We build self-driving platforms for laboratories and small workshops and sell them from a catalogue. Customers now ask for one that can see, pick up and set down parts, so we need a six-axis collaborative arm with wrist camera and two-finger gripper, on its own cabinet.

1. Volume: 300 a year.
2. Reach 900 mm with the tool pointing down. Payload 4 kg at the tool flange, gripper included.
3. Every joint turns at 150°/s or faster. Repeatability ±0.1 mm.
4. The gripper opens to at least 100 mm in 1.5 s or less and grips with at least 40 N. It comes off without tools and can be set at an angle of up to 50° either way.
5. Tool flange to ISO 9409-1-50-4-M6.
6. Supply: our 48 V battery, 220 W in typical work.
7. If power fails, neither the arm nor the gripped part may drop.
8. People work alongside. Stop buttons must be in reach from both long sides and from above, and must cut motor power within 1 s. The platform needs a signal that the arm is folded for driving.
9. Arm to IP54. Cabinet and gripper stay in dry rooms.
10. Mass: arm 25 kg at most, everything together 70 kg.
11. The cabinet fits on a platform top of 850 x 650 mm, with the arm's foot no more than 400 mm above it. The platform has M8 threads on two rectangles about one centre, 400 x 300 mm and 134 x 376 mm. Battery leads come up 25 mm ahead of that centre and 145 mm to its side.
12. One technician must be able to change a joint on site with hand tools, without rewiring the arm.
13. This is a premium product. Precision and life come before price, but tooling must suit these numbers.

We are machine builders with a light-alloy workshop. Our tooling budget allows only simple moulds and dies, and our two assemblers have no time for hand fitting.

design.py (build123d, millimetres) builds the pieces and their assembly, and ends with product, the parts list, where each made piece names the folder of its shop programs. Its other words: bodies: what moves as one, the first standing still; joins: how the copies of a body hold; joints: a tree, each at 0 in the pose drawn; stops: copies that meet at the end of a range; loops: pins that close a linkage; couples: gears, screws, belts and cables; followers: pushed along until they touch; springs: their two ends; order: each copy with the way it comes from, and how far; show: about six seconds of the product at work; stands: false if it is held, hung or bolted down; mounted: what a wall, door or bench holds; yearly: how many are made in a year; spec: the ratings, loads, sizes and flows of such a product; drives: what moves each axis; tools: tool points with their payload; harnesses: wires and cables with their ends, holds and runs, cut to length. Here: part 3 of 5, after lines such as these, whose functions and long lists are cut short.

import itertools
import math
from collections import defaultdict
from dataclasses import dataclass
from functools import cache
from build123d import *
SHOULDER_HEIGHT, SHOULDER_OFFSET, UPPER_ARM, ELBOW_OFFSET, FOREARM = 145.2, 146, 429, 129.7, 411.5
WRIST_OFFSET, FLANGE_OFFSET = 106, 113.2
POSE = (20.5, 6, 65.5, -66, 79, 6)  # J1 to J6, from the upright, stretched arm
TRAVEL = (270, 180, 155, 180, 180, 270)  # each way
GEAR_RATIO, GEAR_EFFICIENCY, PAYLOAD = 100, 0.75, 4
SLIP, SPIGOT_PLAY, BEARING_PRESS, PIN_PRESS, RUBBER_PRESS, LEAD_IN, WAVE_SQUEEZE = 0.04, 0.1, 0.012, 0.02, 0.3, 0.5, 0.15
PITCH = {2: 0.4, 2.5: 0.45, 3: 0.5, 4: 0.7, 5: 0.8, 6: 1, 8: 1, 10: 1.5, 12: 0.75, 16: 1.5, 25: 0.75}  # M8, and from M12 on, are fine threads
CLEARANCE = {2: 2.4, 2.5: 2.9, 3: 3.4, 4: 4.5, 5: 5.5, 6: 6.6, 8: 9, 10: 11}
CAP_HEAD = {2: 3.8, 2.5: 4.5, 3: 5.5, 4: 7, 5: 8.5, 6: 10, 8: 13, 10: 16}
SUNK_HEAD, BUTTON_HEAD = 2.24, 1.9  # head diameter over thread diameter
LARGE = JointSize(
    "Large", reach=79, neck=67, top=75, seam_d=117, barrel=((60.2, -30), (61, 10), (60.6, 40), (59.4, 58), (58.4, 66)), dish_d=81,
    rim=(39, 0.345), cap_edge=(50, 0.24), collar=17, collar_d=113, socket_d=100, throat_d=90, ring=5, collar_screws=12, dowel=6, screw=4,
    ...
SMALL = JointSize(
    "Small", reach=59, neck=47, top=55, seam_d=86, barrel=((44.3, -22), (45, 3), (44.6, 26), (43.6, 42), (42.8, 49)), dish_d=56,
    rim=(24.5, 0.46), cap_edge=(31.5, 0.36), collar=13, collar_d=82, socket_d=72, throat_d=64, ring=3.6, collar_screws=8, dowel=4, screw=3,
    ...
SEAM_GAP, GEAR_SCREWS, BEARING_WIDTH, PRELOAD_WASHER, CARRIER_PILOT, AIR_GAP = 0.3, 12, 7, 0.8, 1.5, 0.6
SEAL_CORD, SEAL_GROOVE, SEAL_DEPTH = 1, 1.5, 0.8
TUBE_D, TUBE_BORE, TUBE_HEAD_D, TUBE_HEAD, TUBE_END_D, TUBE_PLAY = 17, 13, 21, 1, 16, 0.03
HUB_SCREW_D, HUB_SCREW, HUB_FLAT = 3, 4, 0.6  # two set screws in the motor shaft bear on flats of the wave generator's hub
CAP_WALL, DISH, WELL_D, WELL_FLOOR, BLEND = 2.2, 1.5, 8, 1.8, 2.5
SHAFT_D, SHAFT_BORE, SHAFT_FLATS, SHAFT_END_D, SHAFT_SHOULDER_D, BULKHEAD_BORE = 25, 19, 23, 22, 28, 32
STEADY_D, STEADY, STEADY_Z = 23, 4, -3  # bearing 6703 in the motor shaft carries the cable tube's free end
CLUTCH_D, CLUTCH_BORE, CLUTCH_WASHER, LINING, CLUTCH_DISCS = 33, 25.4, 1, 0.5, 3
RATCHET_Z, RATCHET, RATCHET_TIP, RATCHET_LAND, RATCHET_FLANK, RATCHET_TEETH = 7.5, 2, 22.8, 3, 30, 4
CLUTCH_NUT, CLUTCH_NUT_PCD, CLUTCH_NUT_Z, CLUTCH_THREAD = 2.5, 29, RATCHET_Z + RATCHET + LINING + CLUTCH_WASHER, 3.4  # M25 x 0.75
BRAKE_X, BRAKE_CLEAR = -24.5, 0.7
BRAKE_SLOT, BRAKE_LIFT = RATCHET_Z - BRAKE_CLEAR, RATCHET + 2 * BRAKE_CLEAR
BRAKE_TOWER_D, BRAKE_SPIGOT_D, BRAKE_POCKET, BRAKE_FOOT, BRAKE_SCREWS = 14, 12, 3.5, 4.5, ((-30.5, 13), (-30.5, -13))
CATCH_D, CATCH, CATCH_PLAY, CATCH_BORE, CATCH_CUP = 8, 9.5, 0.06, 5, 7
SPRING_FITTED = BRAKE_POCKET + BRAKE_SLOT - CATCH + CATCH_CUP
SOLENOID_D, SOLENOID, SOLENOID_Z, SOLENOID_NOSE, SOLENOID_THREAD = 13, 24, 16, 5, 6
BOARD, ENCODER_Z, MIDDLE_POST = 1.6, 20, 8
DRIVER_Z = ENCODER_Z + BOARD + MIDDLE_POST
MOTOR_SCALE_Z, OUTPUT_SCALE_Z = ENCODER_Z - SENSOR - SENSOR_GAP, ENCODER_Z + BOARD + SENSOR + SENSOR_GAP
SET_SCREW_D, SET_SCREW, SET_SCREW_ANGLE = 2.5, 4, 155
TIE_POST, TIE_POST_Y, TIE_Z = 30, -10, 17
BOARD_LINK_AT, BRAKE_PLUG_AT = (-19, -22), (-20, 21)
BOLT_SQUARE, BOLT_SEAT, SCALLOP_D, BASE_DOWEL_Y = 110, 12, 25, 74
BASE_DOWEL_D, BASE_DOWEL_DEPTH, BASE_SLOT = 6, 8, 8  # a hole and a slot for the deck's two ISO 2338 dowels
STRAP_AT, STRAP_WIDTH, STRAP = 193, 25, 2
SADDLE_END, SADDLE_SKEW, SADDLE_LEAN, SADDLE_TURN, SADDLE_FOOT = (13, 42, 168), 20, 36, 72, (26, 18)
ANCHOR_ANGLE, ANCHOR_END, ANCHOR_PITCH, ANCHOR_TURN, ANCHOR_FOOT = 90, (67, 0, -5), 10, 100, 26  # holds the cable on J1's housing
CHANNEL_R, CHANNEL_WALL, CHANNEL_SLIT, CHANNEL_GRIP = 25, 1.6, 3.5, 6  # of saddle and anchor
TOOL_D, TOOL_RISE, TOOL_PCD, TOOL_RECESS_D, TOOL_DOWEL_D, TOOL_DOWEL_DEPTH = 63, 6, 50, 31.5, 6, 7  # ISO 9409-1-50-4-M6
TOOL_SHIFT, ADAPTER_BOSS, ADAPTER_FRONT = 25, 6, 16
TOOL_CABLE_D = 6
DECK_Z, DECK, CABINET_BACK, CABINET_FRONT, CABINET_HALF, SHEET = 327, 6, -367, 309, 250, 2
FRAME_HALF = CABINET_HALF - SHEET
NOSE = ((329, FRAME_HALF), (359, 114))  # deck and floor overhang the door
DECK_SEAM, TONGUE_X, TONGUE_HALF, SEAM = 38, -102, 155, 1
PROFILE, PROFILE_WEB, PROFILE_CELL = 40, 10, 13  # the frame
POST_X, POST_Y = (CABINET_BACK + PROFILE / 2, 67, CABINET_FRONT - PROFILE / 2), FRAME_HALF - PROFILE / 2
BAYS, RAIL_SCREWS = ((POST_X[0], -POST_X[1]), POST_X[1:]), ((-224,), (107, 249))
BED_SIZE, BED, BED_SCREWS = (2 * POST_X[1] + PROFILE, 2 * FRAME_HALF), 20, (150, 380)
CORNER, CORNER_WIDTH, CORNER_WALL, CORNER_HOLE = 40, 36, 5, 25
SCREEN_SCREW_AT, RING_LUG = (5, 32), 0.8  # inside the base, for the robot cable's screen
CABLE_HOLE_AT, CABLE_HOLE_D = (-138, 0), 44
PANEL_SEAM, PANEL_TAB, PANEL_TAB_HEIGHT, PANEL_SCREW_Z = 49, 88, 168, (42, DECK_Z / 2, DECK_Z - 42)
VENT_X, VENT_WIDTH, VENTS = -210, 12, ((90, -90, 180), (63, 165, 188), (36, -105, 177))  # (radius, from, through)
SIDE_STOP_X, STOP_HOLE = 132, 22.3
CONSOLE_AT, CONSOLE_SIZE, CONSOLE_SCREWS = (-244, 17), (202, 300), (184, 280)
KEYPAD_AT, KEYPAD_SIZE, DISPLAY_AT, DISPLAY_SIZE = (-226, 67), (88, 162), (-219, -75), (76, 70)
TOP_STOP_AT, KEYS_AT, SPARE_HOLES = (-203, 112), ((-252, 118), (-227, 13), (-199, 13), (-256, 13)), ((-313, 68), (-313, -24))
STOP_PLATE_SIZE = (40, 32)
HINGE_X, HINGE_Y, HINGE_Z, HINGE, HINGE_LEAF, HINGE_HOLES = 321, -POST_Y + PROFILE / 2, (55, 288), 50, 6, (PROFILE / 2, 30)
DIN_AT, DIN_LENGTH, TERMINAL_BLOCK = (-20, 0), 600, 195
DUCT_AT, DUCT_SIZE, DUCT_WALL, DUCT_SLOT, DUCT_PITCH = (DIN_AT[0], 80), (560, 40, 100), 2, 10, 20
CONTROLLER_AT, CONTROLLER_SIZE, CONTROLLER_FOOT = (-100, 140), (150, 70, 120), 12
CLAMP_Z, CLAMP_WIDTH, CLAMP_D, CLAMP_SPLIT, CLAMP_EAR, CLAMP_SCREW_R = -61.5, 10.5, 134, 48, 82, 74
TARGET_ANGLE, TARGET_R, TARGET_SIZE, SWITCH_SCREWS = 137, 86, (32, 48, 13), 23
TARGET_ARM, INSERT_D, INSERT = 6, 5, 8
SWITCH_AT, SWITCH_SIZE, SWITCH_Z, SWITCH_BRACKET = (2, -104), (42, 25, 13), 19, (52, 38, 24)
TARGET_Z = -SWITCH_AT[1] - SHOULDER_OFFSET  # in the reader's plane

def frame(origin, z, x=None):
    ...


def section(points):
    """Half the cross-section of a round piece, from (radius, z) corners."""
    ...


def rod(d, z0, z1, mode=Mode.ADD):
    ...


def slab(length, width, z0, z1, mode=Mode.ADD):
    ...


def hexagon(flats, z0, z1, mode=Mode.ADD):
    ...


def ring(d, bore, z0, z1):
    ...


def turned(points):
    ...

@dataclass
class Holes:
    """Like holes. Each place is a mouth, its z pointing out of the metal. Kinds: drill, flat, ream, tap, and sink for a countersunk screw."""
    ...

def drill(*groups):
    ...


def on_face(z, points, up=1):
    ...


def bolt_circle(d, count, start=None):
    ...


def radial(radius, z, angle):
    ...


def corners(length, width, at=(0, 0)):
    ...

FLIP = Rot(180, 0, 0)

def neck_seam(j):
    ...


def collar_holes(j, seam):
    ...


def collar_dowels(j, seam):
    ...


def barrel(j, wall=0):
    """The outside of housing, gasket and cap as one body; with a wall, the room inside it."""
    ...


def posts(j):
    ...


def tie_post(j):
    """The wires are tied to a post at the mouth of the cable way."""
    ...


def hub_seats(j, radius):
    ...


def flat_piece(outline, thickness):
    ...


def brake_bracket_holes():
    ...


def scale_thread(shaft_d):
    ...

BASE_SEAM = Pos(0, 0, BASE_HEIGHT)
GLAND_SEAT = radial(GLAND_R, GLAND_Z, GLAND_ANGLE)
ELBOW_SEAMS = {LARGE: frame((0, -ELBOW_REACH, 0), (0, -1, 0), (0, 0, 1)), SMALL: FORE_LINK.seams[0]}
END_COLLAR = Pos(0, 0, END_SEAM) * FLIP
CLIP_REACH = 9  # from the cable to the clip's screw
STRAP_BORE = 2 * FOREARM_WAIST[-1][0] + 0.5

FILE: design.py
def make_cable_strap():
    with BuildPart() as piece:
        add(ring(STRAP_BORE + 2 * STRAP, STRAP_BORE, 0, STRAP_WIDTH))
        with Locations((STRAP_BORE / 2, 0)):
            slab(10, 0.3, 0, STRAP_WIDTH, Mode.SUBTRACT)
    return piece.part


def channel_grips(turn):
    """The middles of the straight ends of a channel. The cable runs along their x, and its bend ends at the origin."""
    return Pos(0, CHANNEL_R) * Rot(0, 0, -turn) * Pos(-CHANNEL_GRIP / 2, -CHANNEL_R), Pos(CHANNEL_GRIP / 2, 0)


def cable_channel(turn):
    """A bend that the cable snaps into from its inner side."""
    with BuildPart() as channel:
        with BuildLine():
            Line((CHANNEL_GRIP, 0), (0, 0))
            bend = JernArc((0, 0), (-1, 0), CHANNEL_R, -turn)
            PolarLine(bend @ 1, CHANNEL_GRIP, 180 - turn)
        with BuildSketch(Plane.YZ.offset(CHANNEL_GRIP)):
            Circle(TOOL_CABLE_D / 2 + CHANNEL_WALL)
            Circle(TOOL_CABLE_D / 2, mode=Mode.SUBTRACT)
            Rectangle(TOOL_CABLE_D, CHANNEL_SLIT, align=(Align.MIN, Align.CENTER), mode=Mode.SUBTRACT)
        sweep()
    return channel.part


def channel_web(*outline):
    with BuildPart() as web:
        with BuildSketch():
            Polygon(*outline, align=None)
            with Locations((0, CHANNEL_R)):
                Circle(CHANNEL_R + TOOL_CABLE_D / 2 + 0.6, mode=Mode.SUBTRACT)
        extrude(amount=2, both=True)
    return web.part


SADDLE_AT = Pos(*SADDLE_END) * Rot(0, 90 - SADDLE_SKEW, 0) * Rot(-SADDLE_LEAN, 0, 0)
ANCHOR_AT = Rot(0, 0, ANCHOR_ANGLE) * frame(ANCHOR_END, (0, 0, -1), (0, 1, 0)) * Rot(0, -ANCHOR_PITCH, 0)


def make_strap_saddle():
    """Stands behind the forearm, on a foot that is sewn to the strap"""
    seat_d, (width, length) = STRAP_BORE + 2 * STRAP, SADDLE_FOOT
    with BuildPart() as piece:
        rod(seat_d + 2 * CHANNEL_WALL, STRAP_AT - 8, STRAP_AT + length)
        with Locations((SADDLE_END[0], seat_d / 2)):
            slab(width, width, 0, FOREARM, Mode.INTERSECT)
        add(SADDLE_AT * channel_web((-23, 14), (-27, 12), (-38, -12), (-20, -12), (-10, 1)))
        rod(seat_d, 0, FOREARM, Mode.SUBTRACT)
        add(SADDLE_AT * cable_channel(SADDLE_TURN))
    return piece.part


def make_cable_anchor():
    """Bonded to J1's housing. The cable leaves it at a tangent to the barrel and winds round the housing as J1 turns"""
    with BuildPart() as piece:
        with BuildSketch(Plane(radial(LARGE.seam_d / 2 - 2, ANCHOR_END[2], ANCHOR_ANGLE))):
            RectangleRounded(ANCHOR_FOOT, ANCHOR_FOOT, 5)
        extrude(amount=10)
        rod(2 * (LARGE.barrel[1][0] + CHANNEL_WALL), -LARGE.reach, LARGE.top, Mode.INTERSECT)
        add(ANCHOR_AT * channel_web((-11, 2), (-11, -8), (5, -8), (5, -3.5), (-1, -3.5)))
        add(ANCHOR_AT * cable_channel(ANCHOR_TURN))
        add(barrel(LARGE), mode=Mode.SUBTRACT)
    return piece.part


# ======== Cabinet
CORNER_POSTS, BED_POSTS = [(x, side * POST_Y) for x in POST_X[::2] for side in (-1, 1)], corners(2 * POST_X[1], 2 * POST_Y)
POSTS, POST_LENGTH = CORNER_POSTS + BED_POSTS, DECK_Z - 2 * DECK
RAIL_PLACES = [[(x, side * POST_Y) for x in screws for side in (-1, 1)] for screws in RAIL_SCREWS]

BASE_DOWELS = [(0, BASE_DOWEL_Y), (0, -BASE_DOWEL_Y)]
COMB_AT, COMB, COMB_SET_BACK, COMB_FOOT = (46, 150), 3, 7, 3  # outside the ring that the parking target sweeps
COMB_FINGERS = (((0, 3), (0, 22), 5), ((0, 22), (25, 35), 5.5), ((23, 35), (34, 41), 4), ((34, 41), (37, 39), 3.5),  # from (x, z), to, width
                ((0, 22), (21, 23.5), 5), ((10, 23), (17, 14), 3))
SWITCH_FEET = [(SWITCH_AT[0] + side * 18, SWITCH_AT[1] - 14) for side in (1, -1)]


def plan_outline():
    with BuildSketch() as outline:
        Polygon((CABINET_BACK, -FRAME_HALF), *((x, -y) for x, y in NOSE), *reversed(NOSE), (CABINET_BACK, FRAME_HALF), align=None)
        fillet(outline.vertices().filter_by(lambda v: v.X > 0), 10)
    return outline.sketch


def deck_tongue(gap):
    """All that lies on the front plate's side of the deck's seam."""
    with BuildSketch() as outline:
        with Locations((DECK_SEAM - gap, 0)):
            Rectangle(500, 600, align=(Align.MIN, Align.CENTER))
        with Locations((TONGUE_X - gap, 0)):
            RectangleRounded(300, 2 * (TONGUE_HALF + gap), 4, align=(Align.MIN, Align.CENTER))
    return outline.sketch


def deck_screws(front):
    return [p for p in POSTS + RAIL_PLACES[0] + RAIL_PLACES[1] + corners(*BED_SCREWS) if (p[0] > DECK_SEAM) == front]


def front_deck_outline():
    with BuildSketch() as outline:
        add(plan_outline())
        add(deck_tongue(0), mode=Mode.INTERSECT)
        with Locations(*corners(BOLT_SQUARE, BOLT_SQUARE)):
            Circle(CLEARANCE[10] / 2, mode=Mode.SUBTRACT)
    return outline.sketch


def front_deck_holes():
    return [Holes("sink", 6, DECK, on_face(DECK, deck_screws(True)), through=True),
            Holes("ream", BASE_DOWEL_D - PIN_PRESS, DECK, on_face(DECK, BASE_DOWELS), through=True),
            Holes("tap", 4, DECK, on_face(DECK, [*SWITCH_FEET, COMB_AT, SCREEN_SCREW_AT]), through=True)]


def drilled_plate(outline, thickness, holes):
    with BuildPart() as piece:
        extrude(outline, thickness)
        drill(*holes)
    return piece.part


def make_front_deck():
    return drilled_plate(front_deck_outline(), DECK, front_deck_holes())


def rear_deck_outline():
    with BuildSketch() as outline:
        add(plan_outline())
        add(deck_tongue(SEAM), mode=Mode.SUBTRACT)
        with Locations((CONSOLE_AT[0] - 5, CONSOLE_AT[1])):
            RectangleRounded(CONSOLE_SIZE[0] - 52, CONSOLE_SIZE[1] - 36, 8, mode=Mode.SUBTRACT)
        with Locations(CABLE_HOLE_AT):
            Circle(CABLE_HOLE_D / 2, mode=Mode.SUBTRACT)
    return outline.sketch


def rear_deck_holes():
    return [Holes("sink", 6, DECK, on_face(DECK, deck_screws(False)), through=True),
            Holes("tap", 5, DECK, on_face(DECK, corners(*CONSOLE_SCREWS, CONSOLE_AT)), through=True)]


def make_rear_deck():
    return drilled_plate(rear_deck_outline(), DECK, rear_deck_holes())


DIN_SCREWS = [(DIN_AT[0] + side * (DIN_LENGTH / 2 - 10), DIN_AT[1]) for side in (1, -1)]
DUCT_SCREWS = [(DUCT_AT[0] + k * (DUCT_SIZE[0] / 2 - 20), DUCT_AT[1]) for k in (-1, 0, 1)]
CONTROLLER_SCREWS = CONTROLLER_SIZE[0] + CONTROLLER_FOOT, CONTROLLER_SIZE[1] - 20
FLOOR_HOLE_AT, FLOOR_HOLE_D, RELIEF_AT = (25, 145), 60, (-170, -75)
RELIEF_SCREW = (RELIEF_AT[0], RELIEF_AT[1] + CLIP_REACH)


def floor_outline():
    with BuildSketch() as outline:
        add(plan_outline())
        with Locations(*corners(400, 300), *corners(2 * POST_X[1], 2 * (POST_Y - PROFILE))):  # bolts to the platform
            Circle(CLEARANCE[8] / 2, mode=Mode.SUBTRACT)
        with Locations(FLOOR_HOLE_AT):  # the battery's leads come up from the platform
            Circle(FLOOR_HOLE_D / 2, mode=Mode.SUBTRACT)
    return outline.sketch


def floor_holes():
    return [Holes("sink", 6, DECK, on_face(0, POSTS, -1), through=True),
            Holes("tap", 4, DECK, on_face(DECK, DIN_SCREWS + DUCT_SCREWS + corners(*CONTROLLER_SCREWS, CONTROLLER_AT)), through=True),
            Holes("tap", 3, DECK, on_face(DECK, [RELIEF_SCREW]), through=True)]


def make_floor_plate():
    return drilled_plate(floor_outline(), DECK, floor_holes())


def bed_outline():
    with BuildSketch() as outline:
        RectangleRounded(*BED_SIZE, 2)
    return outline.sketch


def bed_holes():
    return [Holes("tap", 10, BED, on_face(BED, corners(BOLT_SQUARE, BOLT_SQUARE)), through=True),
            Holes("tap", 6, BED, on_face(BED, corners(*BED_SCREWS)), through=True),
            Holes("drill", CLEARANCE[6], BED, on_face(BED, BED_POSTS), through=True)]


def make_bed_plate():
    """Takes the base's bolts under the deck and stands on four posts of its own"""
    return drilled_plate(bed_outline(), BED, bed_holes())


def frame_section():
    with BuildSketch() as outline:
        RectangleRounded(PROFILE, PROFILE, 2)
        with GridLocations(PROFILE_WEB + PROFILE_CELL, PROFILE_WEB + PROFILE_CELL, 2, 2):
            RectangleRounded(PROFILE_CELL, PROFILE_CELL, 2, mode=Mode.SUBTRACT)
    return outline.sketch


POST_FACE_Z = [z + side * HINGE_HOLES[1] / 2 for z in HINGE_Z for side in (-1, 1)]


def post_holes(length):
    """Along y for the side panels. A corner post has its rail at -x and hinges or back panel at +x; a bed post has its rail at +x."""
    at_corner = length == POST_LENGTH
    holes = [Holes("tap", 6, 16, [*on_face(length, [(0, 0)]), *on_face(0, [(0, 0)], -1),
                                  radial(PROFILE / 2, POST_LENGTH - PROFILE - CORNER_HOLE, 180 * at_corner)]),
             Holes("tap", 5, 10, [radial(PROFILE / 2, z - DECK, angle) for z in PANEL_SCREW_Z for angle in (90, 270)])]
    return holes + at_corner * [Holes("tap", 5, 11, [radial(PROFILE / 2, z - DECK, 0) for z in POST_FACE_Z])]


def make_frame_post():
    return drilled_plate(frame_section(), POST_LENGTH, post_holes(POST_LENGTH))


def make_bed_post():
    return drilled_plate(frame_section(), POST_LENGTH - BED, post_holes(POST_LENGTH - BED))


CORNER_SEATS = [frame((CORNER_HOLE, 0, -CORNER_WALL), (0, 0, -1)), frame((CORNER_WALL, 0, -CORNER_HOLE), (1, 0, 0))]  # to the rail, to the post


def make_corner_bracket():
    """The rail lies on z = 0, the post stands at x = 0"""
    with BuildPart() as piece:
        with BuildSketch(Plane.XZ):
            Polygon((0, 0), (0, -CORNER), (CORNER_WALL, -CORNER), (CORNER, -CORNER_WALL), (CORNER, 0), align=None)
        extrude(amount=CORNER_WIDTH / 2, both=True)
        with Locations((CORNER_WALL + CORNER / 2, 0)):
            slab(CORNER, CORNER_WIDTH - 6, -CORNER, -CORNER_WALL, Mode.SUBTRACT)
        drill(Holes("drill", CLEARANCE[6], CORNER_WALL, CORNER_SEATS, through=True))
    return piece.part


def rail_length(bay):
    return BAYS[bay][1] - BAYS[bay][0] - PROFILE


def rail_holes(bay):
    return [Holes("tap", 6, 16, [radial(PROFILE / 2, x - BAYS[bay][0] - PROFILE / 2, 0) for x in RAIL_SCREWS[bay]]),
            Holes("tap", 6, 13, [radial(PROFILE / 2, z, 180) for z in (CORNER_HOLE, rail_length(bay) - CORNER_HOLE)])]


def make_long_rail():
    return drilled_plate(frame_section(), rail_length(0), rail_holes(0))


def make_short_rail():
    return drilled_plate(frame_section(), rail_length(1), rail_holes(1))


VENT_PANEL_SCREWS = [*((POST_X[0], z) for z in PANEL_SCREW_Z), (POST_X[1], PANEL_SCREW_Z[1])]
STOP_PANEL_SCREWS = [(x, z) for x in POST_X[1:] for z in PANEL_SCREW_Z[::2]]


def panel_seam(gap):
    """The stepped seam between the two panels of a side, from the bottom up."""
    low, high = (DECK_Z - PANEL_TAB_HEIGHT) / 2 - gap, (DECK_Z + PANEL_TAB_HEIGHT) / 2 + gap
    return [(x + gap, z)
            for x, z in ((PANEL_SEAM, 0), (PANEL_SEAM, low), (PANEL_TAB, low), (PANEL_TAB, high), (PANEL_SEAM, high), (PANEL_SEAM, DECK_Z))]


def make_vent_panel():
    with BuildPart() as piece:
        with BuildSketch() as outline:
            Polygon((CABINET_BACK, 0), *panel_seam(0), (CABINET_BACK, DECK_Z), align=None)
            fillet(outline.vertices(), 4)
            for radius, start, sweep_angle in VENTS:
                with BuildLine(mode=Mode.PRIVATE):
                    path = CenterArc((VENT_X, DECK_Z / 2), radius, start, sweep_angle)
                SlotArc(path.edge(), VENT_WIDTH, mode=Mode.SUBTRACT)
            with Locations(*VENT_PANEL_SCREWS):
                Circle(CLEARANCE[5] / 2, mode=Mode.SUBTRACT)
        extrude(amount=SHEET)
    return piece.part


def make_stop_panel():
    with BuildPart() as piece:
        with BuildSketch() as outline:
            Polygon((CABINET_FRONT, 0), (CABINET_FRONT, DECK_Z), *reversed(panel_seam(SEAM)), align=None)
            fillet(outline.vertices(), 4)
            with Locations((SIDE_STOP_X, DECK_Z / 2)):
                Circle(STOP_HOLE / 2, mode=Mode.SUBTRACT)
            with Locations(*STOP_PANEL_SCREWS):
                Circle(CLEARANCE[5] / 2, mode=Mode.SUBTRACT)
        extrude(amount=SHEET)
    return piece.part


def end_sheet(y0, y1, z0, z1, screws, hole_d):
    with BuildSketch() as outline:
        with Locations(((y0 + y1) / 2, (z0 + z1) / 2)):
            RectangleRounded(y1 - y0, z1 - z0, 3)
        if screws:
            with Locations(*screws):
                Circle(hole_d / 2, mode=Mode.SUBTRACT)
    return outline.sketch


BACK_SCREWS = [(side * POST_Y, z) for side in (1, -1) for z in POST_FACE_Z[::3]]
JAMB_SCREWS = [(-POST_Y, z) for z in POST_FACE_Z]
DOOR_SCREWS = [(HINGE_Y + HINGE_HOLES[0], z) for z in POST_FACE_Z]


def make_back_panel():
    return flat_piece(end_sheet(-CABINET_HALF, CABINET_HALF, 0, DECK_Z, BACK_SCREWS, CLEARANCE[5]), SHEET)


def make_door_jamb():
    return flat_piece(end_sheet(-FRAME_HALF, HINGE_Y - 1, DECK + 2, DECK_Z - DECK - 2, JAMB_SCREWS, CLEARANCE[5]), SHEET)


def make_door():
    with BuildPart() as piece:
        extrude(end_sheet(HINGE_Y + 1, FRAME_HALF, DECK + 2, DECK_Z - DECK - 2, DOOR_SCREWS, CLEARANCE[5]), SHEET)
        with BuildSketch():  # finger hole
            with Locations((POST_Y - 60, DECK_Z / 2 + 60)):
                SlotOverall(80, 22, rotation=90)
        extrude(amount=SHEET, mode=Mode.SUBTRACT)
    return piece.part


def hinge_leaf(fixed):
    """The hinge's pin is z; the fixed leaf points to -y and carries the pin."""
    side, back = -1 if fixed else 1, CABINET_FRONT + SHEET - HINGE_X
    with BuildPart() as piece:
        with Locations((back + HINGE_LEAF / 2, side * (HINGE_HOLES[0] / 2 + 4.5))):
            slab(HINGE_LEAF, HINGE_HOLES[0] + 8, -HINGE / 2, HINGE / 2)
        for z0, z1 in ((-HINGE / 2, -10.1), (10.1, HINGE / 2)) if fixed else ((-10, 10),):
            rod(9, z0, z1)
            with Locations((-3.5, side * 2.4)):
                slab(7, 3.8, z0, z1)
        rod(5 if fixed else 5.1, -HINGE / 2, HINGE / 2, Mode.ADD if fixed else Mode.SUBTRACT)
        drill(hinge_holes(fixed))
    return piece.part


def hinge_holes(fixed):
    x = CABINET_FRONT + SHEET + HINGE_LEAF - HINGE_X
    places = [frame((x, (-1 if fixed else 1) * HINGE_HOLES[0], side * HINGE_HOLES[1] / 2), (1, 0, 0)) for side in (1, -1)]
    return Holes("sink" if fixed else "tap", 5, HINGE_LEAF, places, through=True)


def make_hinge_post_leaf():
    return hinge_leaf(True)


def make_hinge_door_leaf():
    return hinge_leaf(False)


def make_door_magnet():
    """Screwed to the far post's inner face; its poles lie against the door"""
    with BuildPart() as piece:
        with Locations((PROFILE / 2 - 14, 0)):
            slab(28, 40, 0, 2)
        with Locations((PROFILE / 2 - 6, 0)):
            slab(12, 40, 0, 12)
        rod(CLEARANCE[5], 0, 2, Mode.SUBTRACT)
    return piece.part


def make_console_plate():
    with BuildPart() as piece:
        with BuildSketch():
            with Locations(CONSOLE_AT):
                RectangleRounded(*CONSOLE_SIZE, 5)
            for at, (length, width) in ((KEYPAD_AT, KEYPAD_SIZE), (DISPLAY_AT, DISPLAY_SIZE)):
                with Locations(at):
                    RectangleRounded(length + 0.6, width + 0.6, 2, mode=Mode.SUBTRACT)
            with Locations(CABLE_HOLE_AT):
                Circle(CABLE_HOLE_D / 2 + 3, mode=Mode.SUBTRACT)
            with Locations(*corners(*CONSOLE_SCREWS, CONSOLE_AT)):
                Circle(CLEARANCE[5] / 2, mode=Mode.SUBTRACT)
            with Locations(*OPERATOR_SCREWS):
                Circle(CLEARANCE[4] / 2, mode=Mode.SUBTRACT)
            with Locations(*SPARE_HOLES):
                Circle(4.5, mode=Mode.SUBTRACT)
        extrude(amount=SHEET)
    return piece.part


OPERATOR_SCREWS = [(-264, -104), (-182, -28), (-277, 140)]


def operator_panel_threads():
    return Holes("tap", 4, 8, on_face(0, OPERATOR_SCREWS), through=True)


def key_seats():
    return Holes("tap", 16, 16, on_face(SHEET, (TOP_STOP_AT, *KEYS_AT)), through=True)


def make_operator_panel():
    """Hangs under the console plate; its key field shows through it."""
    with BuildPart() as piece:
        with Locations((-230, 18)):
            slab(106, 256, -32, 0)
        with BuildSketch():
            with Locations(KEYPAD_AT):
                RectangleRounded(*KEYPAD_SIZE, 2)
        extrude(amount=SHEET)
        drill(operator_panel_threads(), key_seats())
    return piece.part


def make_display():
    with BuildPart() as piece:
        with BuildSketch():
            RectangleRounded(*DISPLAY_SIZE, 2)
        extrude(amount=SHEET - 0.5)
    return piece.part


def make_panel_key():
    with BuildPart() as piece:
        rod(16, -14, 0)
        rod(18, 0, 2)
        rod(14, 2, 5)
        chamfer(piece.edges().sort_by(Axis.Z)[-1], 1)
    return piece.part


def make_top_stop_button():
    with BuildPart() as piece:
        rod(16, -14, 0)
        rod(22, 0, 3)
        rod(29, 3, 18)
        chamfer(piece.edges().sort_by(Axis.Z)[-1], 1.5)
    return piece.part


def make_stop_plate():
    with BuildPart() as piece:
        with BuildSketch():
            with Locations((-4, 0)):
                RectangleRounded(*STOP_PLATE_SIZE, 3)
            Circle(STOP_HOLE / 2, mode=Mode.SUBTRACT)
        extrude(amount=0.8)
    return piece.part


def make_stop_button():
    with BuildPart() as piece:
        rod(40, 12, 26)
        fillet(piece.edges().sort_by(Axis.Z)[-1], 5)
        rod(29.5, 0, 12)
        rod(22, -13, 0)
    return piece.part


def make_stop_contacts():
    with BuildPart() as piece:
        rod(29, -14, -SHEET)
        slab(30, 40, -47, -14)
        rod(22, -14, -SHEET, Mode.SUBTRACT)
    return piece.part


def make_deck_grommet():
    r = CABLE_HOLE_D / 2
    return turned([(r - 2, -DECK - 1.5), (r + 1, -DECK - 1.5), (r + 1, -DECK), (r, -DECK), (r, 0),
                   (r + 2.5, 0), (r + 2.5, 1.5), (r - 1, 1.5), (r - 2, 0.5)])


def make_floor_grommet():
    r = FLOOR_HOLE_D / 2
    return turned([(r - 2, 0), (r, 0), (r, DECK), (r + 2.5, DECK), (r + 2.5, DECK + 1.5), (r - 1, DECK + 1.5), (r - 2, DECK + 0.5)])


def make_din_rail():
    """EN 60715 top-hat rail 35 x 7.5"""
    with BuildPart() as piece:
        slab(DIN_LENGTH, 27, 0, 7.5)
        slab(DIN_LENGTH, 35, 6.5, 7.5)
        slab(DIN_LENGTH, 25, 1, 7.5, Mode.SUBTRACT)
        with Locations(*[(x - DIN_AT[0], 0) for x, _ in DIN_SCREWS]):
            rod(CLEARANCE[4], 0, 1, Mode.SUBTRACT)
    return piece.part


def rail_unit(width, depth, height):
    with BuildPart() as piece:
        slab(width, depth, 4, 0.7 * height)
        slab(width, 45, 4, height)
        slab(width, 34, 4, 6.5, Mode.SUBTRACT)
        slab(width, 35, 6.5, 7.5, Mode.SUBTRACT)
    return piece.part


def make_breaker():
    return rail_unit(18, 84, 76)


def make_safety_contactor():
    return rail_unit(45, 84, 100)


def make_precharge_unit():
    return rail_unit(36, 84, 100)


def make_converter():
    return rail_unit(52.5, 90, 58)


def make_safety_relay():
    return rail_unit(67.5, 84, 100)


def make_brake_chopper():
    return rail_unit(50, 84, 100)


def make_backup_cell():
    return rail_unit(18, 84, 76)


def make_terminal_block():
    return rail_unit(TERMINAL_BLOCK, 60, 50)


def make_wiring_duct():
    length, width, height = DUCT_SIZE
    with BuildPart() as piece:
        slab(length, width, 0, height)
        slab(length, width - 2 * DUCT_WALL, DUCT_WALL, height, Mode.SUBTRACT)
        with GridLocations(DUCT_PITCH, 0, length // DUCT_PITCH - 1, 1):
            slab(DUCT_SLOT, width, 12, height, Mode.SUBTRACT)
        with GridLocations(0, width, 1, 2):  # the cover's beads snap in here
            slab(length, DUCT_WALL, height - 2 * DUCT_WALL, height - DUCT_WALL, Mode.SUBTRACT)
        with Locations(*[(x - DUCT_AT[0], 0) for x, _ in DUCT_SCREWS]):
            rod(CLEARANCE[4], 0, DUCT_WALL, Mode.SUBTRACT)
    return piece.part


def make_duct_cover():
    length, width, height = DUCT_SIZE
    with BuildPart() as piece:
        slab(length, width + 2 * DUCT_WALL, height - 3, height + DUCT_WALL)
        slab(length, width, height - DUCT_WALL, height, Mode.SUBTRACT)
        slab(length, width - 1.6, 0, height, Mode.SUBTRACT)
    return piece.part


def make_controller():
    """A fanless computer on two feet, its sockets looking up"""
    length, width, height = CONTROLLER_SIZE
    with BuildPart() as piece:
        slab(length, width, 0, height)
        slab(length + 2 * CONTROLLER_FOOT, width, 0, SHEET)
        with GridLocations(10, width, 14, 2):  # cooling fins
            slab(6, 16, 10, height, Mode.SUBTRACT)
        with Locations(*corners(*CONTROLLER_SCREWS)):
            rod(CLEARANCE[4], 0, SHEET, Mode.SUBTRACT)
    return piece.part


# ======== Parking switch: a coded target on J2's housing stands 4 mm over a reader on the deck when the arm is stowed, J1 at 0 and J2 at -43
def clamp_half(with_arm):
    """Half of the ring that is clamped on the housing, in the z of J2; the split lies along x. The back half dips under the housing's neck."""
    housing_at, inner = Rot(0, 0, -CLAMP_SPLIT if with_arm else 180 - CLAMP_SPLIT), LARGE.seam_d / 2
    with BuildPart() as piece:
        with BuildSketch(Plane.XY.offset(CLAMP_Z)):
            Circle(CLAMP_D / 2)
            Rectangle(2 * CLAMP_EAR, 20)
        extrude(amount=CLAMP_WIDTH)
        if with_arm:
            with Locations(Rot(0, 0, TARGET_ANGLE - CLAMP_SPLIT)):
                with Locations((TARGET_R - 8, 0)):
                    slab(TARGET_SIZE[0] + 16, TARGET_SIZE[1], TARGET_Z - TARGET_ARM, TARGET_Z)
                with Locations((inner + 3, 0)):
                    slab(16, TARGET_SIZE[1], CLAMP_Z, TARGET_Z)
            rod(LARGE.seam_d + 5, CLAMP_Z + CLAMP_WIDTH, 0, Mode.SUBTRACT)
        else:
            with BuildSketch(Plane.XY.offset(CLAMP_Z)):
                Circle(CLAMP_D / 2)
                Circle(inner + 1, mode=Mode.SUBTRACT)
                with Locations(housing_at * Pos(inner, 0)):
                    Rectangle(inner, 90, mode=Mode.INTERSECT)
            extrude(amount=-TARGET_ARM)
            with Locations(housing_at * neck_seam(LARGE)):
                rod(LARGE.seam_d + 2 * BLEND, -LARGE.neck, CLAMP_EAR, Mode.SUBTRACT)
        split(bisect_by=Plane.ZX.offset(0.5), keep=Keep.TOP)
        add(barrel(LARGE), rotation=(0, 0, -90), mode=Mode.SUBTRACT)
        drill(*clamp_holes(with_arm))
    return piece.part


def target_screws():
    return [Rot(0, 0, TARGET_ANGLE - CLAMP_SPLIT) * Pos(TARGET_R - 4, side * SWITCH_SCREWS / 2, TARGET_Z) for side in (1, -1)]


def clamp_holes(with_arm):
    ears = [frame((side * CLAMP_SCREW_R, 10, CLAMP_Z + CLAMP_WIDTH / 2), (0, 1, 0)) for side in (1, -1)]
    screws = Holes("drill", CLEARANCE[4], 9.5, ears + target_screws() * with_arm, through=True)
    return [screws] if with_arm else [screws, Holes("flat", INSERT_D, INSERT, ears)]


def make_target_clamp():
    return clamp_half(True)


def make_clamp_back():
    return clamp_half(False)


def make_parking_target():
    with BuildPart() as piece:
        with BuildSketch():
            RectangleRounded(*TARGET_SIZE[:2], 2)
            with Locations((-4, SWITCH_SCREWS / 2), (-4, -SWITCH_SCREWS / 2)):
                Circle(CLEARANCE[4] / 2, mode=Mode.SUBTRACT)
        extrude(amount=TARGET_SIZE[2])
    return piece.part


def make_parking_switch():
    with BuildPart() as piece:
        with BuildSketch():
            with Locations((0, 7.5)):
                RectangleRounded(*SWITCH_SIZE[:2], 4)
            with Locations((SWITCH_SCREWS / 2, 0), (-SWITCH_SCREWS / 2, 0)):
                Circle(CLEARANCE[4] / 2, mode=Mode.SUBTRACT)
        extrude(amount=SWITCH_SIZE[2])
    return piece.part


def switch_bracket_holes():
    return [Holes("drill", CLEARANCE[4], SHEET, [frame((side * SWITCH_SCREWS / 2, 0, SWITCH_Z), (0, -1, 0), (1, 0, 0)) for side in (1, -1)],
                  through=True),
            Holes("drill", CLEARANCE[4], SHEET, on_face(SHEET, [(x - SWITCH_AT[0], y - SWITCH_AT[1]) for x, y in SWITCH_FEET]), through=True)]


def make_switch_bracket():
    length, height, foot = SWITCH_BRACKET
    with BuildPart() as piece:
        with BuildSketch(Plane.YZ) as bent:
            Polygon((SHEET - foot, 0), (SHEET, 0), (SHEET, height), (0, height), (0, SHEET), (SHEET - foot, SHEET), align=None)
            fillet(bent.vertices().sort_by_distance((SHEET, 0))[0], 2 * SHEET)
            fillet(bent.vertices().sort_by_distance((0, SHEET))[0], SHEET)
        extrude(amount=length / 2, both=True)
        drill(*switch_bracket_holes())
    return piece.part


def make_cable_comb():
    """A thin red holder for spare leads, behind the base."""
    with BuildPart() as piece:
        with BuildSketch(Plane.XZ.offset(-COMB_SET_BACK)):
            for (x0, z0), (x1, z1), width in COMB_FINGERS:
                SlotCenterPoint(((x0 + x1) / 2, (z0 + z1) / 2), (x1, z1), width)
        extrude(amount=COMB)
        with BuildSketch():
            RectangleRounded(2 * COMB_SET_BACK, 2 * COMB_SET_BACK, 3)
            Circle(CLEARANCE[4] / 2, mode=Mode.SUBTRACT)
        extrude(amount=COMB_FOOT)
    return piece.part


# ======== Screws, pins and posts
def screw(standard, d, length):
    """ISO4762 cap, ISO7380 button or ISO10642 countersunk socket screw."""
    r, tip = d / 2, min(0.12 * d, 0.6)
    head = {"ISO4762": [(r, 0), (CAP_HEAD[d] / 2, 0), (CAP_HEAD[d] / 2, 0.9 * d), (0.45 * CAP_HEAD[d], d)],
            "ISO7380": [(r, 0), (BUTTON_HEAD * r, 0), (BUTTON_HEAD * r, 0.08 * d), (1.73 * r, 0.22 * d), (0.78 * r, 0.55 * d)],
            "ISO10642": [(r, r - SUNK_HEAD * r), (SUNK_HEAD * r, 0)]}[standard]
    top = head[-1][1]
    with BuildPart() as piece:
        revolve(section([(0, -length), (r - tip, -length), (r, tip - length), *head, (0, top)]), Axis.Z)
        hexagon((0.8 if standard == "ISO4762" else 0.62) * d, top - (0.55 if standard == "ISO4762" else 0.38) * d, top, Mode.SUBTRACT)
    return piece.part


def dowel(d, length):
    with BuildPart() as piece:
        rod(d, 0, length)
        chamfer(piece.edges().filter_by(GeomType.CIRCLE), 0.1 * d)
    return piece.part


def standoff(length, stud):
    with BuildPart() as piece:
        hexagon(5, 0, length)
        rod(3, -stud, 0)
        rod(3, length - 7, length, Mode.SUBTRACT)
    return piece.part


def hex_nut(d, flats):
    with BuildPart() as piece:
        hexagon(flats, 0, 0.8 * d)
        rod(d, 0, 0.8 * d, Mode.SUBTRACT)
    return piece.part


def make_threaded_insert():
    return ring(INSERT_D, 4, -INSERT, 0)


def make_sealing_washer():
    return ring(6.4, 3.1, 0, 1)


def make_base_washer():
    return ring(20, 10.5, 0, 2)


def make_cable_gland():
    with BuildPart() as piece:
        hexagon(19, 0, 14)
        rod(16, -8, 18)
        rod(10, -8, 18, Mode.SUBTRACT)
    return piece.part


# ======== Where the links stand
TURRET = Pos(0, 0, DECK_Z + SHOULDER_HEIGHT) * Rot(0, 0, POSE[0])
UPPER = TURRET * Pos(0, -SHOULDER_OFFSET, 0) * Rot(0, POSE[1], 0)
FORE = UPPER * Pos(0, ELBOW_OFFSET, UPPER_ARM) * Rot(0, POSE[2], 0)
WRIST = FORE * Pos(0, -WRIST_OFFSET, FOREARM) * Rot(0, POSE[3], 0)
HEAD = WRIST * Pos(0, 0, WRIST_OFFSET) * Rot(0, 0, POSE[4] - 90)
FLANGE = HEAD * Rot(POSE[5], 0, 0) * frame((FLANGE_OFFSET, 0, 0), (1, 0, 0), (0, 0, 1))
CHANGER = FLANGE * Pos(-TOOL_SHIFT, 0, 0)
HAND = CHANGER * frame((0, 0, 0), (1, 0, 0), (0, 1, 0))
GUARD_AT = FLANGE * frame((0, -TOOL_D / 2, 0), (0, -1, 0), (1, 0, 0))
ON_DECK = Pos(0, 0, DECK_Z)
LINKS = ["cabinet", "shoulder", "upper arm", "forearm", "wrist 1", "wrist 2", "hand"]
MODULE = {1: TURRET * frame((0, 0, 0), (0, 0, 1), (0, -1, 0)), 2: UPPER * frame((0, 0, 0), (0, -1, 0), (0, 0, 1)),
          3: UPPER * frame((0, 0, UPPER_ARM), (0, -1, 0), (0, 0, -1)), 4: FORE * frame((0, 0, FOREARM), (0, 1, 0), (0, 0, -1)),
          5: WRIST * frame((0, 0, 0), (0, 0, -1), (0, 1, 0)), 6: HEAD * frame((0, 0, 0), (-1, 0, 0), (0, 0, -1))}
SIZE = {n: LARGE if n <= 3 else SMALL for n in MODULE}
HOUSING_LINK = {1: 1, 2: 2, 3: 2, 4: 3, 5: 4, 6: 5}  # J1 and J2 ride on the link that they move
FLANGE_LINK = {1: 0, 2: 1, 3: 3, 4: 4, 5: 5, 6: 6}
OUTPUT_SEAM = {1: ON_DECK * BASE_SEAM, 2: MODULE[1] * neck_seam(LARGE), 3: FORE * ELBOW_SEAMS[LARGE],
               4: MODULE[5] * neck_seam(SMALL), 5: MODULE[6] * neck_seam(SMALL), 6: FLANGE * END_COLLAR}

places, bodies, hardware, tie_posts = defaultdict(list), {name: [] for name in LINKS}, {}, {}
joins, joints, couples, followers, loops, stops, springs, drives, order = [], [], [], [], [], [], [], [], []


def point(at, *local):
    return [round(v, 4) for v in (at * Pos(*local or (0, 0, 0))).position]


def way(at, *local):
    return [round(v, 7) for v in (at * Pos(*local or (0, 0, 1))).position - at.position]


def place(piece, body, at):
    """Adds a copy of a piece to a body, and gives the copy's name."""
    places[piece].append(at)
    name = f"{piece}-{len(places[piece])}"
    bodies.setdefault(body, []).append(name)
    return name


class Bench:
    """Steps of assembly: the product's own, or those of a group that is built aside."""

    def __init__(self, name=None, steps=None):
        self.name, self.steps = name, [] if steps is None else steps

    def put(self, copies, source=None, travel=160, **more):
        self.steps.append({"put": copies, **({"from": source, "travel": travel} if source else {}), **more})
        return copies

    def fit(self, piece, body, at, source=None, travel=160, on=None, by=None, **more):
        copy = self.put([place(piece, body, at)], source, travel, **more)[0]
        if on:
            joins.append([copy, on, by])
        return copy

    def take(self, group, source=None, travel=160, **more):
        self.steps.append({"group": group.name, "steps": group.steps})
        self.put(["@" + group.name], source, travel, **more)

    def each(self, piece, body, seats, travel=40):
        """Copies that go in along their own axes; those that point the same way share a step."""
        alike = defaultdict(list)
        for at in seats:
            alike[tuple(round(v, 4) + 0 for v in way(at))].append((place(piece, body, at), at))
        return [name for batch in alike.values() for name in self.put([name for name, _ in batch], way(batch[0][1]), travel)]

    def screws(self, standard, d, length, body, seats, travel=None):
        name = {"ISO4762": "Cap screw", "ISO7380": "Button screw", "ISO10642": "Sunk screw"}[standard] + f" M{d}x{length}"
        hardware[name] = {"bought": f"{standard} M{d}x{length}"}
        return self.each(name, body, seats, travel or length + 15)

    def posts(self, length, body, seats, stud=6):
        name = f"Standoff M3x{length}"
        hardware[name] = bought(f"male-female hexagon standoff M3 x {length} + {stud}, 5 across flats", "brass", "nickel", round(0.17 * length, 1),
                                threads=[thread(True, 3, 0, -stud), thread(False, 3, length, length - 7)])
        return self.each(name, body, seats, 90)


def made(material, finish, **more):
    return {"material": material, "finish": finish, **more}


def bought(name, material, finish, grams, **more):
    return {"bought": name, "material": material, "finish": finish, "grams": grams, **more}


def thread(male, d, z0, z1, pitch=None):
    return {"male": male, "d": d, "pitch": pitch or PITCH[d], "from": [0, 0, z0], "to": [0, 0, z1]}


def tapped(holes):
    return [{"male": False, "d": holes.size, "pitch": PITCH[holes.size], "from": point(at), "to": point(at, 0, 0, -holes.depth)}
            for at in holes.places]


def within(at, seats):
    return [at * seat for seat in seats]


def build_brake(bench, n):
    """The catch on the bulkhead, then the ratchet and its slip clutch on the motor's shaft."""
    j, floor = SIZE[n], MODULE[n] * Pos(0, 0, SIZE[n].floor)
    body, spinner, up, at = LINKS[HOUSING_LINK[n]], f"rotor {n}", way(floor), floor * Pos(BRAKE_X, 0)
    catch, plunger, slipper = (f"{name} {n}" for name in ("catch", "plunger", "ratchet"))
    unit, down = Bench(f"brake unit {n}"), way(floor, 0, 0, -1)
    unit.fit("Brake bracket", body, floor)
    coil = unit.put([place("Solenoid", body, at * Pos(0, 0, SOLENOID_Z)), place("Solenoid plunger", plunger, at * Pos(0, 0, SOLENOID_Z))], up, 30)
    pin = unit.fit("Catch pin", catch, at * Pos(0, 0, BRAKE_SLOT - CATCH), down, 30)
    spring = unit.fit("Brake spring", body, at * Pos(0, 0, -BRAKE_POCKET), down, 30)
    bench.take(unit, up)
    bench.screws("ISO4762", 4, 10, body, within(floor, brake_bracket_holes()["screws"].places), 90)

    def lined_washer(name, face):
        plate = Bench(f"{name} clutch plate {n}")
        washer = plate.fit("Clutch washer", spinner, face * Pos(0, 0, LINING))
        lining = plate.fit("Clutch lining", spinner, face, way(face, 0, 0, -1), 20, on=washer, by="glue")
        bench.take(plate, up)
        return lining

    for k in range(CLUTCH_DISCS):
        bench.fit(f"{j.name} clutch spring", spinner, MODULE[n] * Pos(0, 0, j.clutch + (k + 0.5) * j.discs[2] / CLUTCH_DISCS) * Rot(180 * k, 0, 0), up)
    lining = lined_washer("lower", floor * Pos(0, 0, RATCHET_Z) * FLIP)
    ratchet = bench.fit("Ratchet", slipper, floor * Pos(0, 0, RATCHET_Z), up)
    lined_washer("upper", floor * Pos(0, 0, RATCHET_Z + RATCHET))
    bench.fit("Clutch nut", spinner, floor * Pos(0, 0, CLUTCH_NUT_Z), up)

    springs.append({"copy": spring, "from": [body, point(at, 0, 0, -BRAKE_POCKET)], "to": [catch, point(at, 0, 0, SPRING_FITTED - BRAKE_POCKET)]})
    joints.append({"name": f"brake {n}", "type": "slide", "on": body, "moves": plunger,
                   "at": point(at, 0, 0, SOLENOID_Z), "axis": up, "range": [0, BRAKE_LIFT]})
    joints.append({"name": catch, "type": "slide", "on": body, "moves": catch, "at": point(at), "axis": up, "range": [0, BRAKE_LIFT]})
    joints.append({"name": slipper, "type": "hinge", "on": spinner, "moves": slipper,
                   "at": point(floor, 0, 0, RATCHET_Z), "axis": up, "holds_by": [lining, ratchet]})
    followers.append({"joint": catch, "between": [pin, coil[1]], "toward": 1})
    drives.append({"joint": f"brake {n}", "by": coil, "rated": 1.5, "peak": 1.5, "speed": 100})

def build_module(n):
    """One joint, complete but for its cap."""
    j, at = SIZE[n], MODULE[n]
    body, output, spinner = LINKS[HOUSING_LINK[n]], LINKS[FLANGE_LINK[n]], f"rotor {n}"
    out, floor = OUTPUT_SEAM[n] * Pos(0, 0, j.reach), at * Pos(0, 0, j.floor)
    rear, front = way(at), way(at, 0, 0, -1)
    bench, gear, quill, flange, reader = (Bench(f"{name} {n}") for name in ("joint", "gear", "shaft", "flange", "reader"))

    case = bench.fit(f"{j.name} housing", body, at)
    stack, *_ = bench.put([place(f"{j.name} stator", body, at), place(f"{j.name} winding", body, at * Pos(0, 0, j.stack_back)),
                           place(f"{j.name} winding", body, at * Pos(0, 0, j.stack_front) * FLIP)], front)
    joins.append([stack, case, "glue"])  # a press fit would let go in the warm aluminium

    spline, cam, *_, crown = gear.put([place(f"{j.name} flexspline", body, at), place(f"{j.name} wave generator", spinner, at),
                                       place(f"{j.name} gear outer ring", body, at),
                                place(f"{j.name} gear inner ring", output, out), place(f"{j.name} circular spline", output, out)])

    def bearing(z, seat_body, source):
        inner, _ = gear.put([place(f"{j.name} bearing inner", spinner, at * Pos(0, 0, z)),
                             place(f"{j.name} bearing outer", seat_body, at * Pos(0, 0, z))], source)
        joins.append([inner, cam, "press"])

    bearing(j.rear_bearing, body, rear)
    bearing(j.face - BEARING_WIDTH, output, front)
    gear.fit(f"{j.name} carrier seal", body, at * Pos(0, 0, j.gear_back + SEAL_DEPTH / 2), rear)
    gear.fit(f"{j.name} bearing carrier", body, at, rear)
    shaft, steady_at = quill.fit(f"{j.name} motor shaft", spinner, at, on=cam, by="glue"), floor * Pos(0, 0, STEADY_Z)
    steady, _ = quill.put([place("Steady bearing outer", spinner, steady_at), place("Steady bearing inner", output, steady_at)], front)
    joins.append([steady, shaft, "press"])
    gear.take(quill, rear)
    gear.each("Hub screw", spinner, within(at, hub_seats(j, j.journal_d / 2 - HUB_FLAT + HUB_SCREW)), 15)
    magnets = gear.fit(f"{j.name} rotor", spinner, at, rear, on=shaft, by="glue")
    bench.take(gear, front)
    bench.screws("ISO4762", j.screw, 10 * j.screw - 5, body, within(at, on_face(j.gear_front, bolt_circle(j.gear_pcd, GEAR_SCREWS), -1)), 70)

    disc = flange.fit(f"{j.name} output flange", output, out)
    tube = flange.fit(f"{j.name} cable tube", output, out, front, on=disc, by="glue")
    flange.fit("Tube grommet", output, out * Pos(0, 0, -j.reach - j.hub - TUBE_HEAD) * FLIP, front, 20, on=tube, by="press")
    flange.fit(f"{j.name} bearing washer", output, out * Pos(0, 0, j.face - BEARING_WIDTH - PRELOAD_WASHER), rear)
    flange.fit(f"{j.name} flange seal", output, out * Pos(0, 0, j.face - SEAL_DEPTH / 2), rear)
    bench.take(flange, front)
    bench.screws("ISO4762", j.screw, 2 * j.web, output, within(out, on_face(-j.reach, bolt_circle(j.spline_pcd, j.spline_screws), -1)))
    bench.fit(f"{j.name} slide ring", body, at * Pos(0, 0, j.mouth - SEAM_GAP), front, 60, on=case, by="glue")

    sense = 1 if n in (1, 4) else -1  # whether the axis counts toward the cap
    joints.append({"name": f"J{n}", "type": "hinge", "on": LINKS[n - 1], "moves": LINKS[n],
                   "at": point(at, 0, 0, j.gear_front + j.outer_ring / 2), "axis": way(at, 0, 0, sense),
                   "range": [-TRAVEL[n - 1] - POSE[n - 1], TRAVEL[n - 1] - POSE[n - 1]]})
    joints.append({"name": spinner, "type": "hinge", "on": body, "moves": spinner,
                   "at": point(at, 0, 0, j.rear_bearing), "axis": way(at, 0, 0, sense)})
    # With the flexspline held, the ring turns the motor's way, once in 101 turns.
    couples.append({"follows": spinner, "drive": f"J{n}", "ratio": (GEAR_RATIO + 1) * (-1 if n <= 2 else 1),
                    "between": [cam, spline if n <= 2 else crown], "unit": True})
    # What the motor's currents give through the gear. The payload includes the gripper.
    rated, peak = (math.floor(j.torque_constant * amps * (GEAR_RATIO + 1) * GEAR_EFFICIENCY) for amps in j.amps)
    drives.append({"joint": f"J{n}", "by": [stack, magnets], "rated": rated, "peak": peak, "speed": j.speed, "brake": True})

    def scale(piece, on, shaft_d, seat):
        bench.fit(piece, on, floor * seat, rear)
        bench.each("Set screw", on, [floor * seat * scale_thread(shaft_d).places[0] * Pos(0, 0, -TUBE_PLAY / 2)], 6)

    build_brake(bench, n)
    bench.posts(ENCODER_Z, body, within(floor, on_face(0, posts(j))))
    tie_posts[n], = bench.posts(TIE_POST, body, within(floor, on_face(0, [tie_post(j)])))
    scale("Motor encoder ring", spinner, SHAFT_END_D, Pos(0, 0, MOTOR_SCALE_Z) * Rot(0, 0, SET_SCREW_ANGLE) * FLIP)
    lower = reader.fit(f"{j.name} encoder board", body, floor * Pos(0, 0, ENCODER_Z))
    reader.fit("Board link", body, floor * Pos(*BOARD_LINK_AT, ENCODER_Z + BOARD), rear, 30, on=lower,
               by="solder")  # its socket half belongs to the driver board
    bench.take(reader, rear)
    bench.posts(MIDDLE_POST, body, within(floor, on_face(ENCODER_Z + BOARD, posts(j))))
    scale("Output encoder ring", output, TUBE_END_D, Pos(0, 0, OUTPUT_SCALE_Z) * Rot(0, 0, SET_SCREW_ANGLE))
    driver = bench.fit(f"{j.name} driver board", body, floor * Pos(0, 0, DRIVER_Z), rear)
    bench.fit(f"{j.name} wire bush", body, floor * Pos(0, 0, DRIVER_Z), rear, on=driver, by="snap")
    bench.posts(j.top_post, body, within(floor, on_face(DRIVER_Z + BOARD, posts(j))))
    return bench


def dress_collar(bench, j, body, seam, collar, ring_name="seam ring"):
    bench.fit(f"{j.name} {ring_name}", body, seam, way(seam), 40)
    bench.fit(f"{j.name} lip seal", body, seam, way(seam), 40, on=collar, by="press")


def close_seam(bench, j, body, seam, collar, spigot):
    """With the spigot home on its shoulder: the dowels, then the screws crosswise, then the band, which is stretched over them."""
    seats = [at * Pos(0, 0, -j.collar_grip - 0.2) for at in collar_dowels(j, seam).places]
    joins.extend([pin, spigot, "press"] for pin in bench.each(f"{j.name} seam dowel", body, seats, 25))
    bench.screws("ISO10642", j.screw, j.collar_grip, body, collar_holes(j, seam).places)
    bench.fit(f"{j.name} seam band", body, seam, on=collar, by="press", in_place="opened")


def single(piece, body, at):
    bench = Bench(piece.lower())
    bench.fit(piece, body, at)
    return bench


def build_cabinet(bench):
    body, up, down = LINKS[0], [0, 0, 1], [0, 0, -1]
    bench.fit("Floor plate", body, Pos())
    for piece, feet in (("Frame post", CORNER_POSTS), ("Bed post", BED_POSTS)):
        bench.put([place(piece, body, Pos(x, y, DECK) * Rot(0, 0, 180 if x < 0 else 0)) for x, y in feet], up, 40)
    bench.screws("ISO10642", 6, 20, body, on_face(0, POSTS, -1))
    under = Pos(0, 0, DECK_Z - DECK)
    for piece, (start, end) in zip(("Long rail", "Short rail"), BAYS):
        for y in (-POST_Y, POST_Y):
            beam = Bench(f"{'near' if y < 0 else 'far'} {piece.lower()}")
            beam.fit(piece, body, under * frame((start + PROFILE / 2, y, -PROFILE / 2), (1, 0, 0), (0, 0, 1)))
            brackets = within(under, [Pos(start + PROFILE / 2, y, -PROFILE), Pos(end - PROFILE / 2, y, -PROFILE) * Rot(0, 0, 180)])
            beam.put([place("Corner bracket", body, at) for at in brackets], down, 30)
            beam.screws("ISO4762", 6, 16, body, [at * CORNER_SEATS[0] for at in brackets])
            bench.take(beam, up, 100)
            bench.screws("ISO4762", 6, 16, body, [at * CORNER_SEATS[1] for at in brackets], 80)
    bench.fit("Floor grommet", body, Pos(*FLOOR_HOLE_AT), up, 30, on="Floor plate-1", by="glue")
    bench.fit("Cable clip", body, Pos(*RELIEF_AT, DECK), up, 30)
    bench.screws("ISO7380", 3, 8, body, on_face(DECK + 2.4, [RELIEF_SCREW]))
    rail = bench.fit("DIN rail", body, Pos(*DIN_AT, DECK), up, 400)
    bench.screws("ISO7380", 4, 6, body, on_face(DECK + 1, DIN_SCREWS))
    duct = bench.fit("Wiring duct", body, Pos(*DUCT_AT, DECK), up, 400)
    bench.fit("Controller", body, Pos(*CONTROLLER_AT, DECK), up, 400)
    bench.screws("ISO7380", 4, 8, body, on_face(DECK + DUCT_WALL, DUCT_SCREWS) + on_face(DECK + SHEET, corners(*CONTROLLER_SCREWS, CONTROLLER_AT)), 150)
    for piece, x in RAIL_UNITS.items():
        bench.fit(piece, body, Pos(x, DIN_AT[1], DECK), up, 400, on=rail, by="snap")
    bench.fit("Duct cover", body, Pos(*DUCT_AT, DECK), up, 30, on=duct, by="snap")

    deck = Bench("deck")
    deck.fit("Bed plate", body, under * Pos(0, 0, -BED))
    deck.put([place("Front deck", body, under), place("Rear deck", body, under)], up, 40)
    deck.screws("ISO10642", 6, 20, body, on_face(DECK_Z, corners(*BED_SCREWS)))
    bench.take(deck, up, 80)
    bench.screws("ISO10642", 6, 40, body, on_face(DECK_Z, BED_POSTS))
    bench.screws("ISO10642", 6, 20, body, on_face(DECK_Z, CORNER_POSTS + RAIL_PLACES[0] + RAIL_PLACES[1]))
    bench.fit("Deck grommet", body, Pos(*CABLE_HOLE_AT, DECK_Z), up, 30, on="Rear deck-1", by="snap")

    console = Bench("console")
    panel, display, *_ = console.put([place("Operator panel", body, ON_DECK), place("Display", body, Pos(*DISPLAY_AT, DECK_Z)),
                                      place("Stop plate", body, Pos(*TOP_STOP_AT, DECK_Z + SHEET)),
                                      *(place(piece, body, ON_DECK * at)
                                        for piece, at in zip(("Top stop button", "Release key", "Off key", "On key", "Key switch"),
                                                             key_seats().places))])
    joins.extend([part, panel, "glue"] for part in (display, "Stop plate-1"))
    console.fit("Console plate", body, ON_DECK, up, 40)
    console.screws("ISO7380", 4, 8, body, on_face(DECK_Z + SHEET, OPERATOR_SCREWS))
    bench.take(console, up, 60)
    bench.screws("ISO7380", 5, 8, body, on_face(DECK_Z + SHEET, corners(*CONSOLE_SCREWS, CONSOLE_AT)))

    for side in (-1, 1):
        wall = frame((0, side * CABINET_HALF + (SHEET if side < 0 else 0), 0), (0, -1, 0), (1, 0, 0))
        stop_at, panel = frame((SIDE_STOP_X, side * CABINET_HALF, DECK_Z / 2), (0, side, 0), (1, 0, 0)), Bench(f"stop panel {side + 2}")
        panel.fit("Stop panel", body, wall)
        panel.fit("Stop button", body, stop_at, [0, side, 0], 40)
        panel.fit("Stop contacts", body, stop_at, [0, -side, 0], 40)
        bench.take(panel, [0, side, 0], 80)
        bench.fit("Vent panel", body, wall, [0, side, 0], 60)
        bench.each("Panel screw", body, [frame((x, side * CABINET_HALF, z), (0, side, 0)) for x, z in VENT_PANEL_SCREWS + STOP_PANEL_SCREWS])
    bench.fit("Back panel", body, frame((CABINET_BACK - SHEET, 0, 0), (1, 0, 0), (0, 1, 0)), [-1, 0, 0], 40)
    bench.screws("ISO7380", 5, 10, body, [frame((CABINET_BACK - SHEET, y, z), (-1, 0, 0)) for y, z in BACK_SCREWS])

    catch_at, end = frame((POST_X[2], POST_Y - PROFILE / 2, PANEL_SCREW_Z[1]), (0, -1, 0), (1, 0, 0)), frame((CABINET_FRONT, 0, 0), (1, 0, 0),
                                                                                                             (0, 1, 0))
    magnet = bench.fit("Door magnet", body, catch_at, [1, 0, 0], 100)
    bench.screws("ISO7380", 5, 10, body, [catch_at * Pos(0, 0, 2)])
    bench.fit("Door jamb", body, end, [1, 0, 0], 80)
    door = Bench("door")
    leaf = door.fit("Door", "door", end)
    for z in HINGE_Z:
        door.put([place("Hinge door leaf", "door", Pos(HINGE_X, HINGE_Y, z)), place("Hinge post leaf", body, Pos(HINGE_X, HINGE_Y, z))],
                 [1, 0, 0], 40)
    door.screws("ISO7380", 5, 8, "door", [frame((CABINET_FRONT, y, z), (-1, 0, 0)) for y, z in DOOR_SCREWS])
    bench.take(door, [1, 0, 0], 80)
    bench.screws("ISO10642", 5, 16, body, [frame((CABINET_FRONT + SHEET + HINGE_LEAF, y, z), (1, 0, 0)) for y, z in JAMB_SCREWS])
    # Open, the door swings freely; shut, the magnet holds it
    joints.append({"name": "door", "type": "hinge", "on": body, "moves": "door", "at": [HINGE_X, HINGE_Y, HINGE_Z[0]],
                   "axis": down, "range": [0, 180], "holds_by": "hand"})
    stops.append({"joint": "door", "at": 0, "between": [leaf, magnet]})

    dowels = bench.each("Dowel 6x12", body, on_face(DECK_Z - DECK, BASE_DOWELS))
    joins.extend([pin, "Front deck-1", "press"] for pin in dowels)
    base = single("Base", body, ON_DECK)
    base.each("Cable gland", body, [ON_DECK * GLAND_SEAT])
    base.fit("Base seal", body, ON_DECK * Pos(0, 0, SEAL_DEPTH / 2), down, 20)
    bench.take(base, up, 60)
    bolts = corners(BOLT_SQUARE, BOLT_SQUARE)
    bench.each("Base washer", body, on_face(DECK_Z + BOLT_SEAT, bolts), 90)
    bench.screws("ISO4762", 10, 40, body, on_face(DECK_Z + BOLT_SEAT + 2, bolts), 120)
    bench.each("Screen screw", body, on_face(DECK_Z + RING_LUG, [SCREEN_SCREW_AT]), 100)

    switch_at = ON_DECK * Pos(*SWITCH_AT)
    bench.fit("Switch bracket", body, switch_at, up, 100)
    bench.screws("ISO7380", 4, 6, body, on_face(DECK_Z + SHEET, SWITCH_FEET))
    bench.fit("Parking switch", body, switch_at * frame((0, 0, SWITCH_Z), (0, -1, 0), (1, 0, 0)), [0, -1, 0], 60)
    seats = within(switch_at, switch_bracket_holes()[0].places)
    bench.screws("ISO7380", 4, 20, body, [at * Pos(0, 0, SWITCH_SIZE[2]) for at in seats])
    bench.each("Nut M4", body, [at * Pos(0, 0, -SHEET) * FLIP for at in seats], 8)
    bench.fit("Cable comb", body, ON_DECK * Pos(*COMB_AT), up, 100)
    bench.screws("ISO7380", 4, 8, body, on_face(DECK_Z + COMB_FOOT, [COMB_AT]), 70)
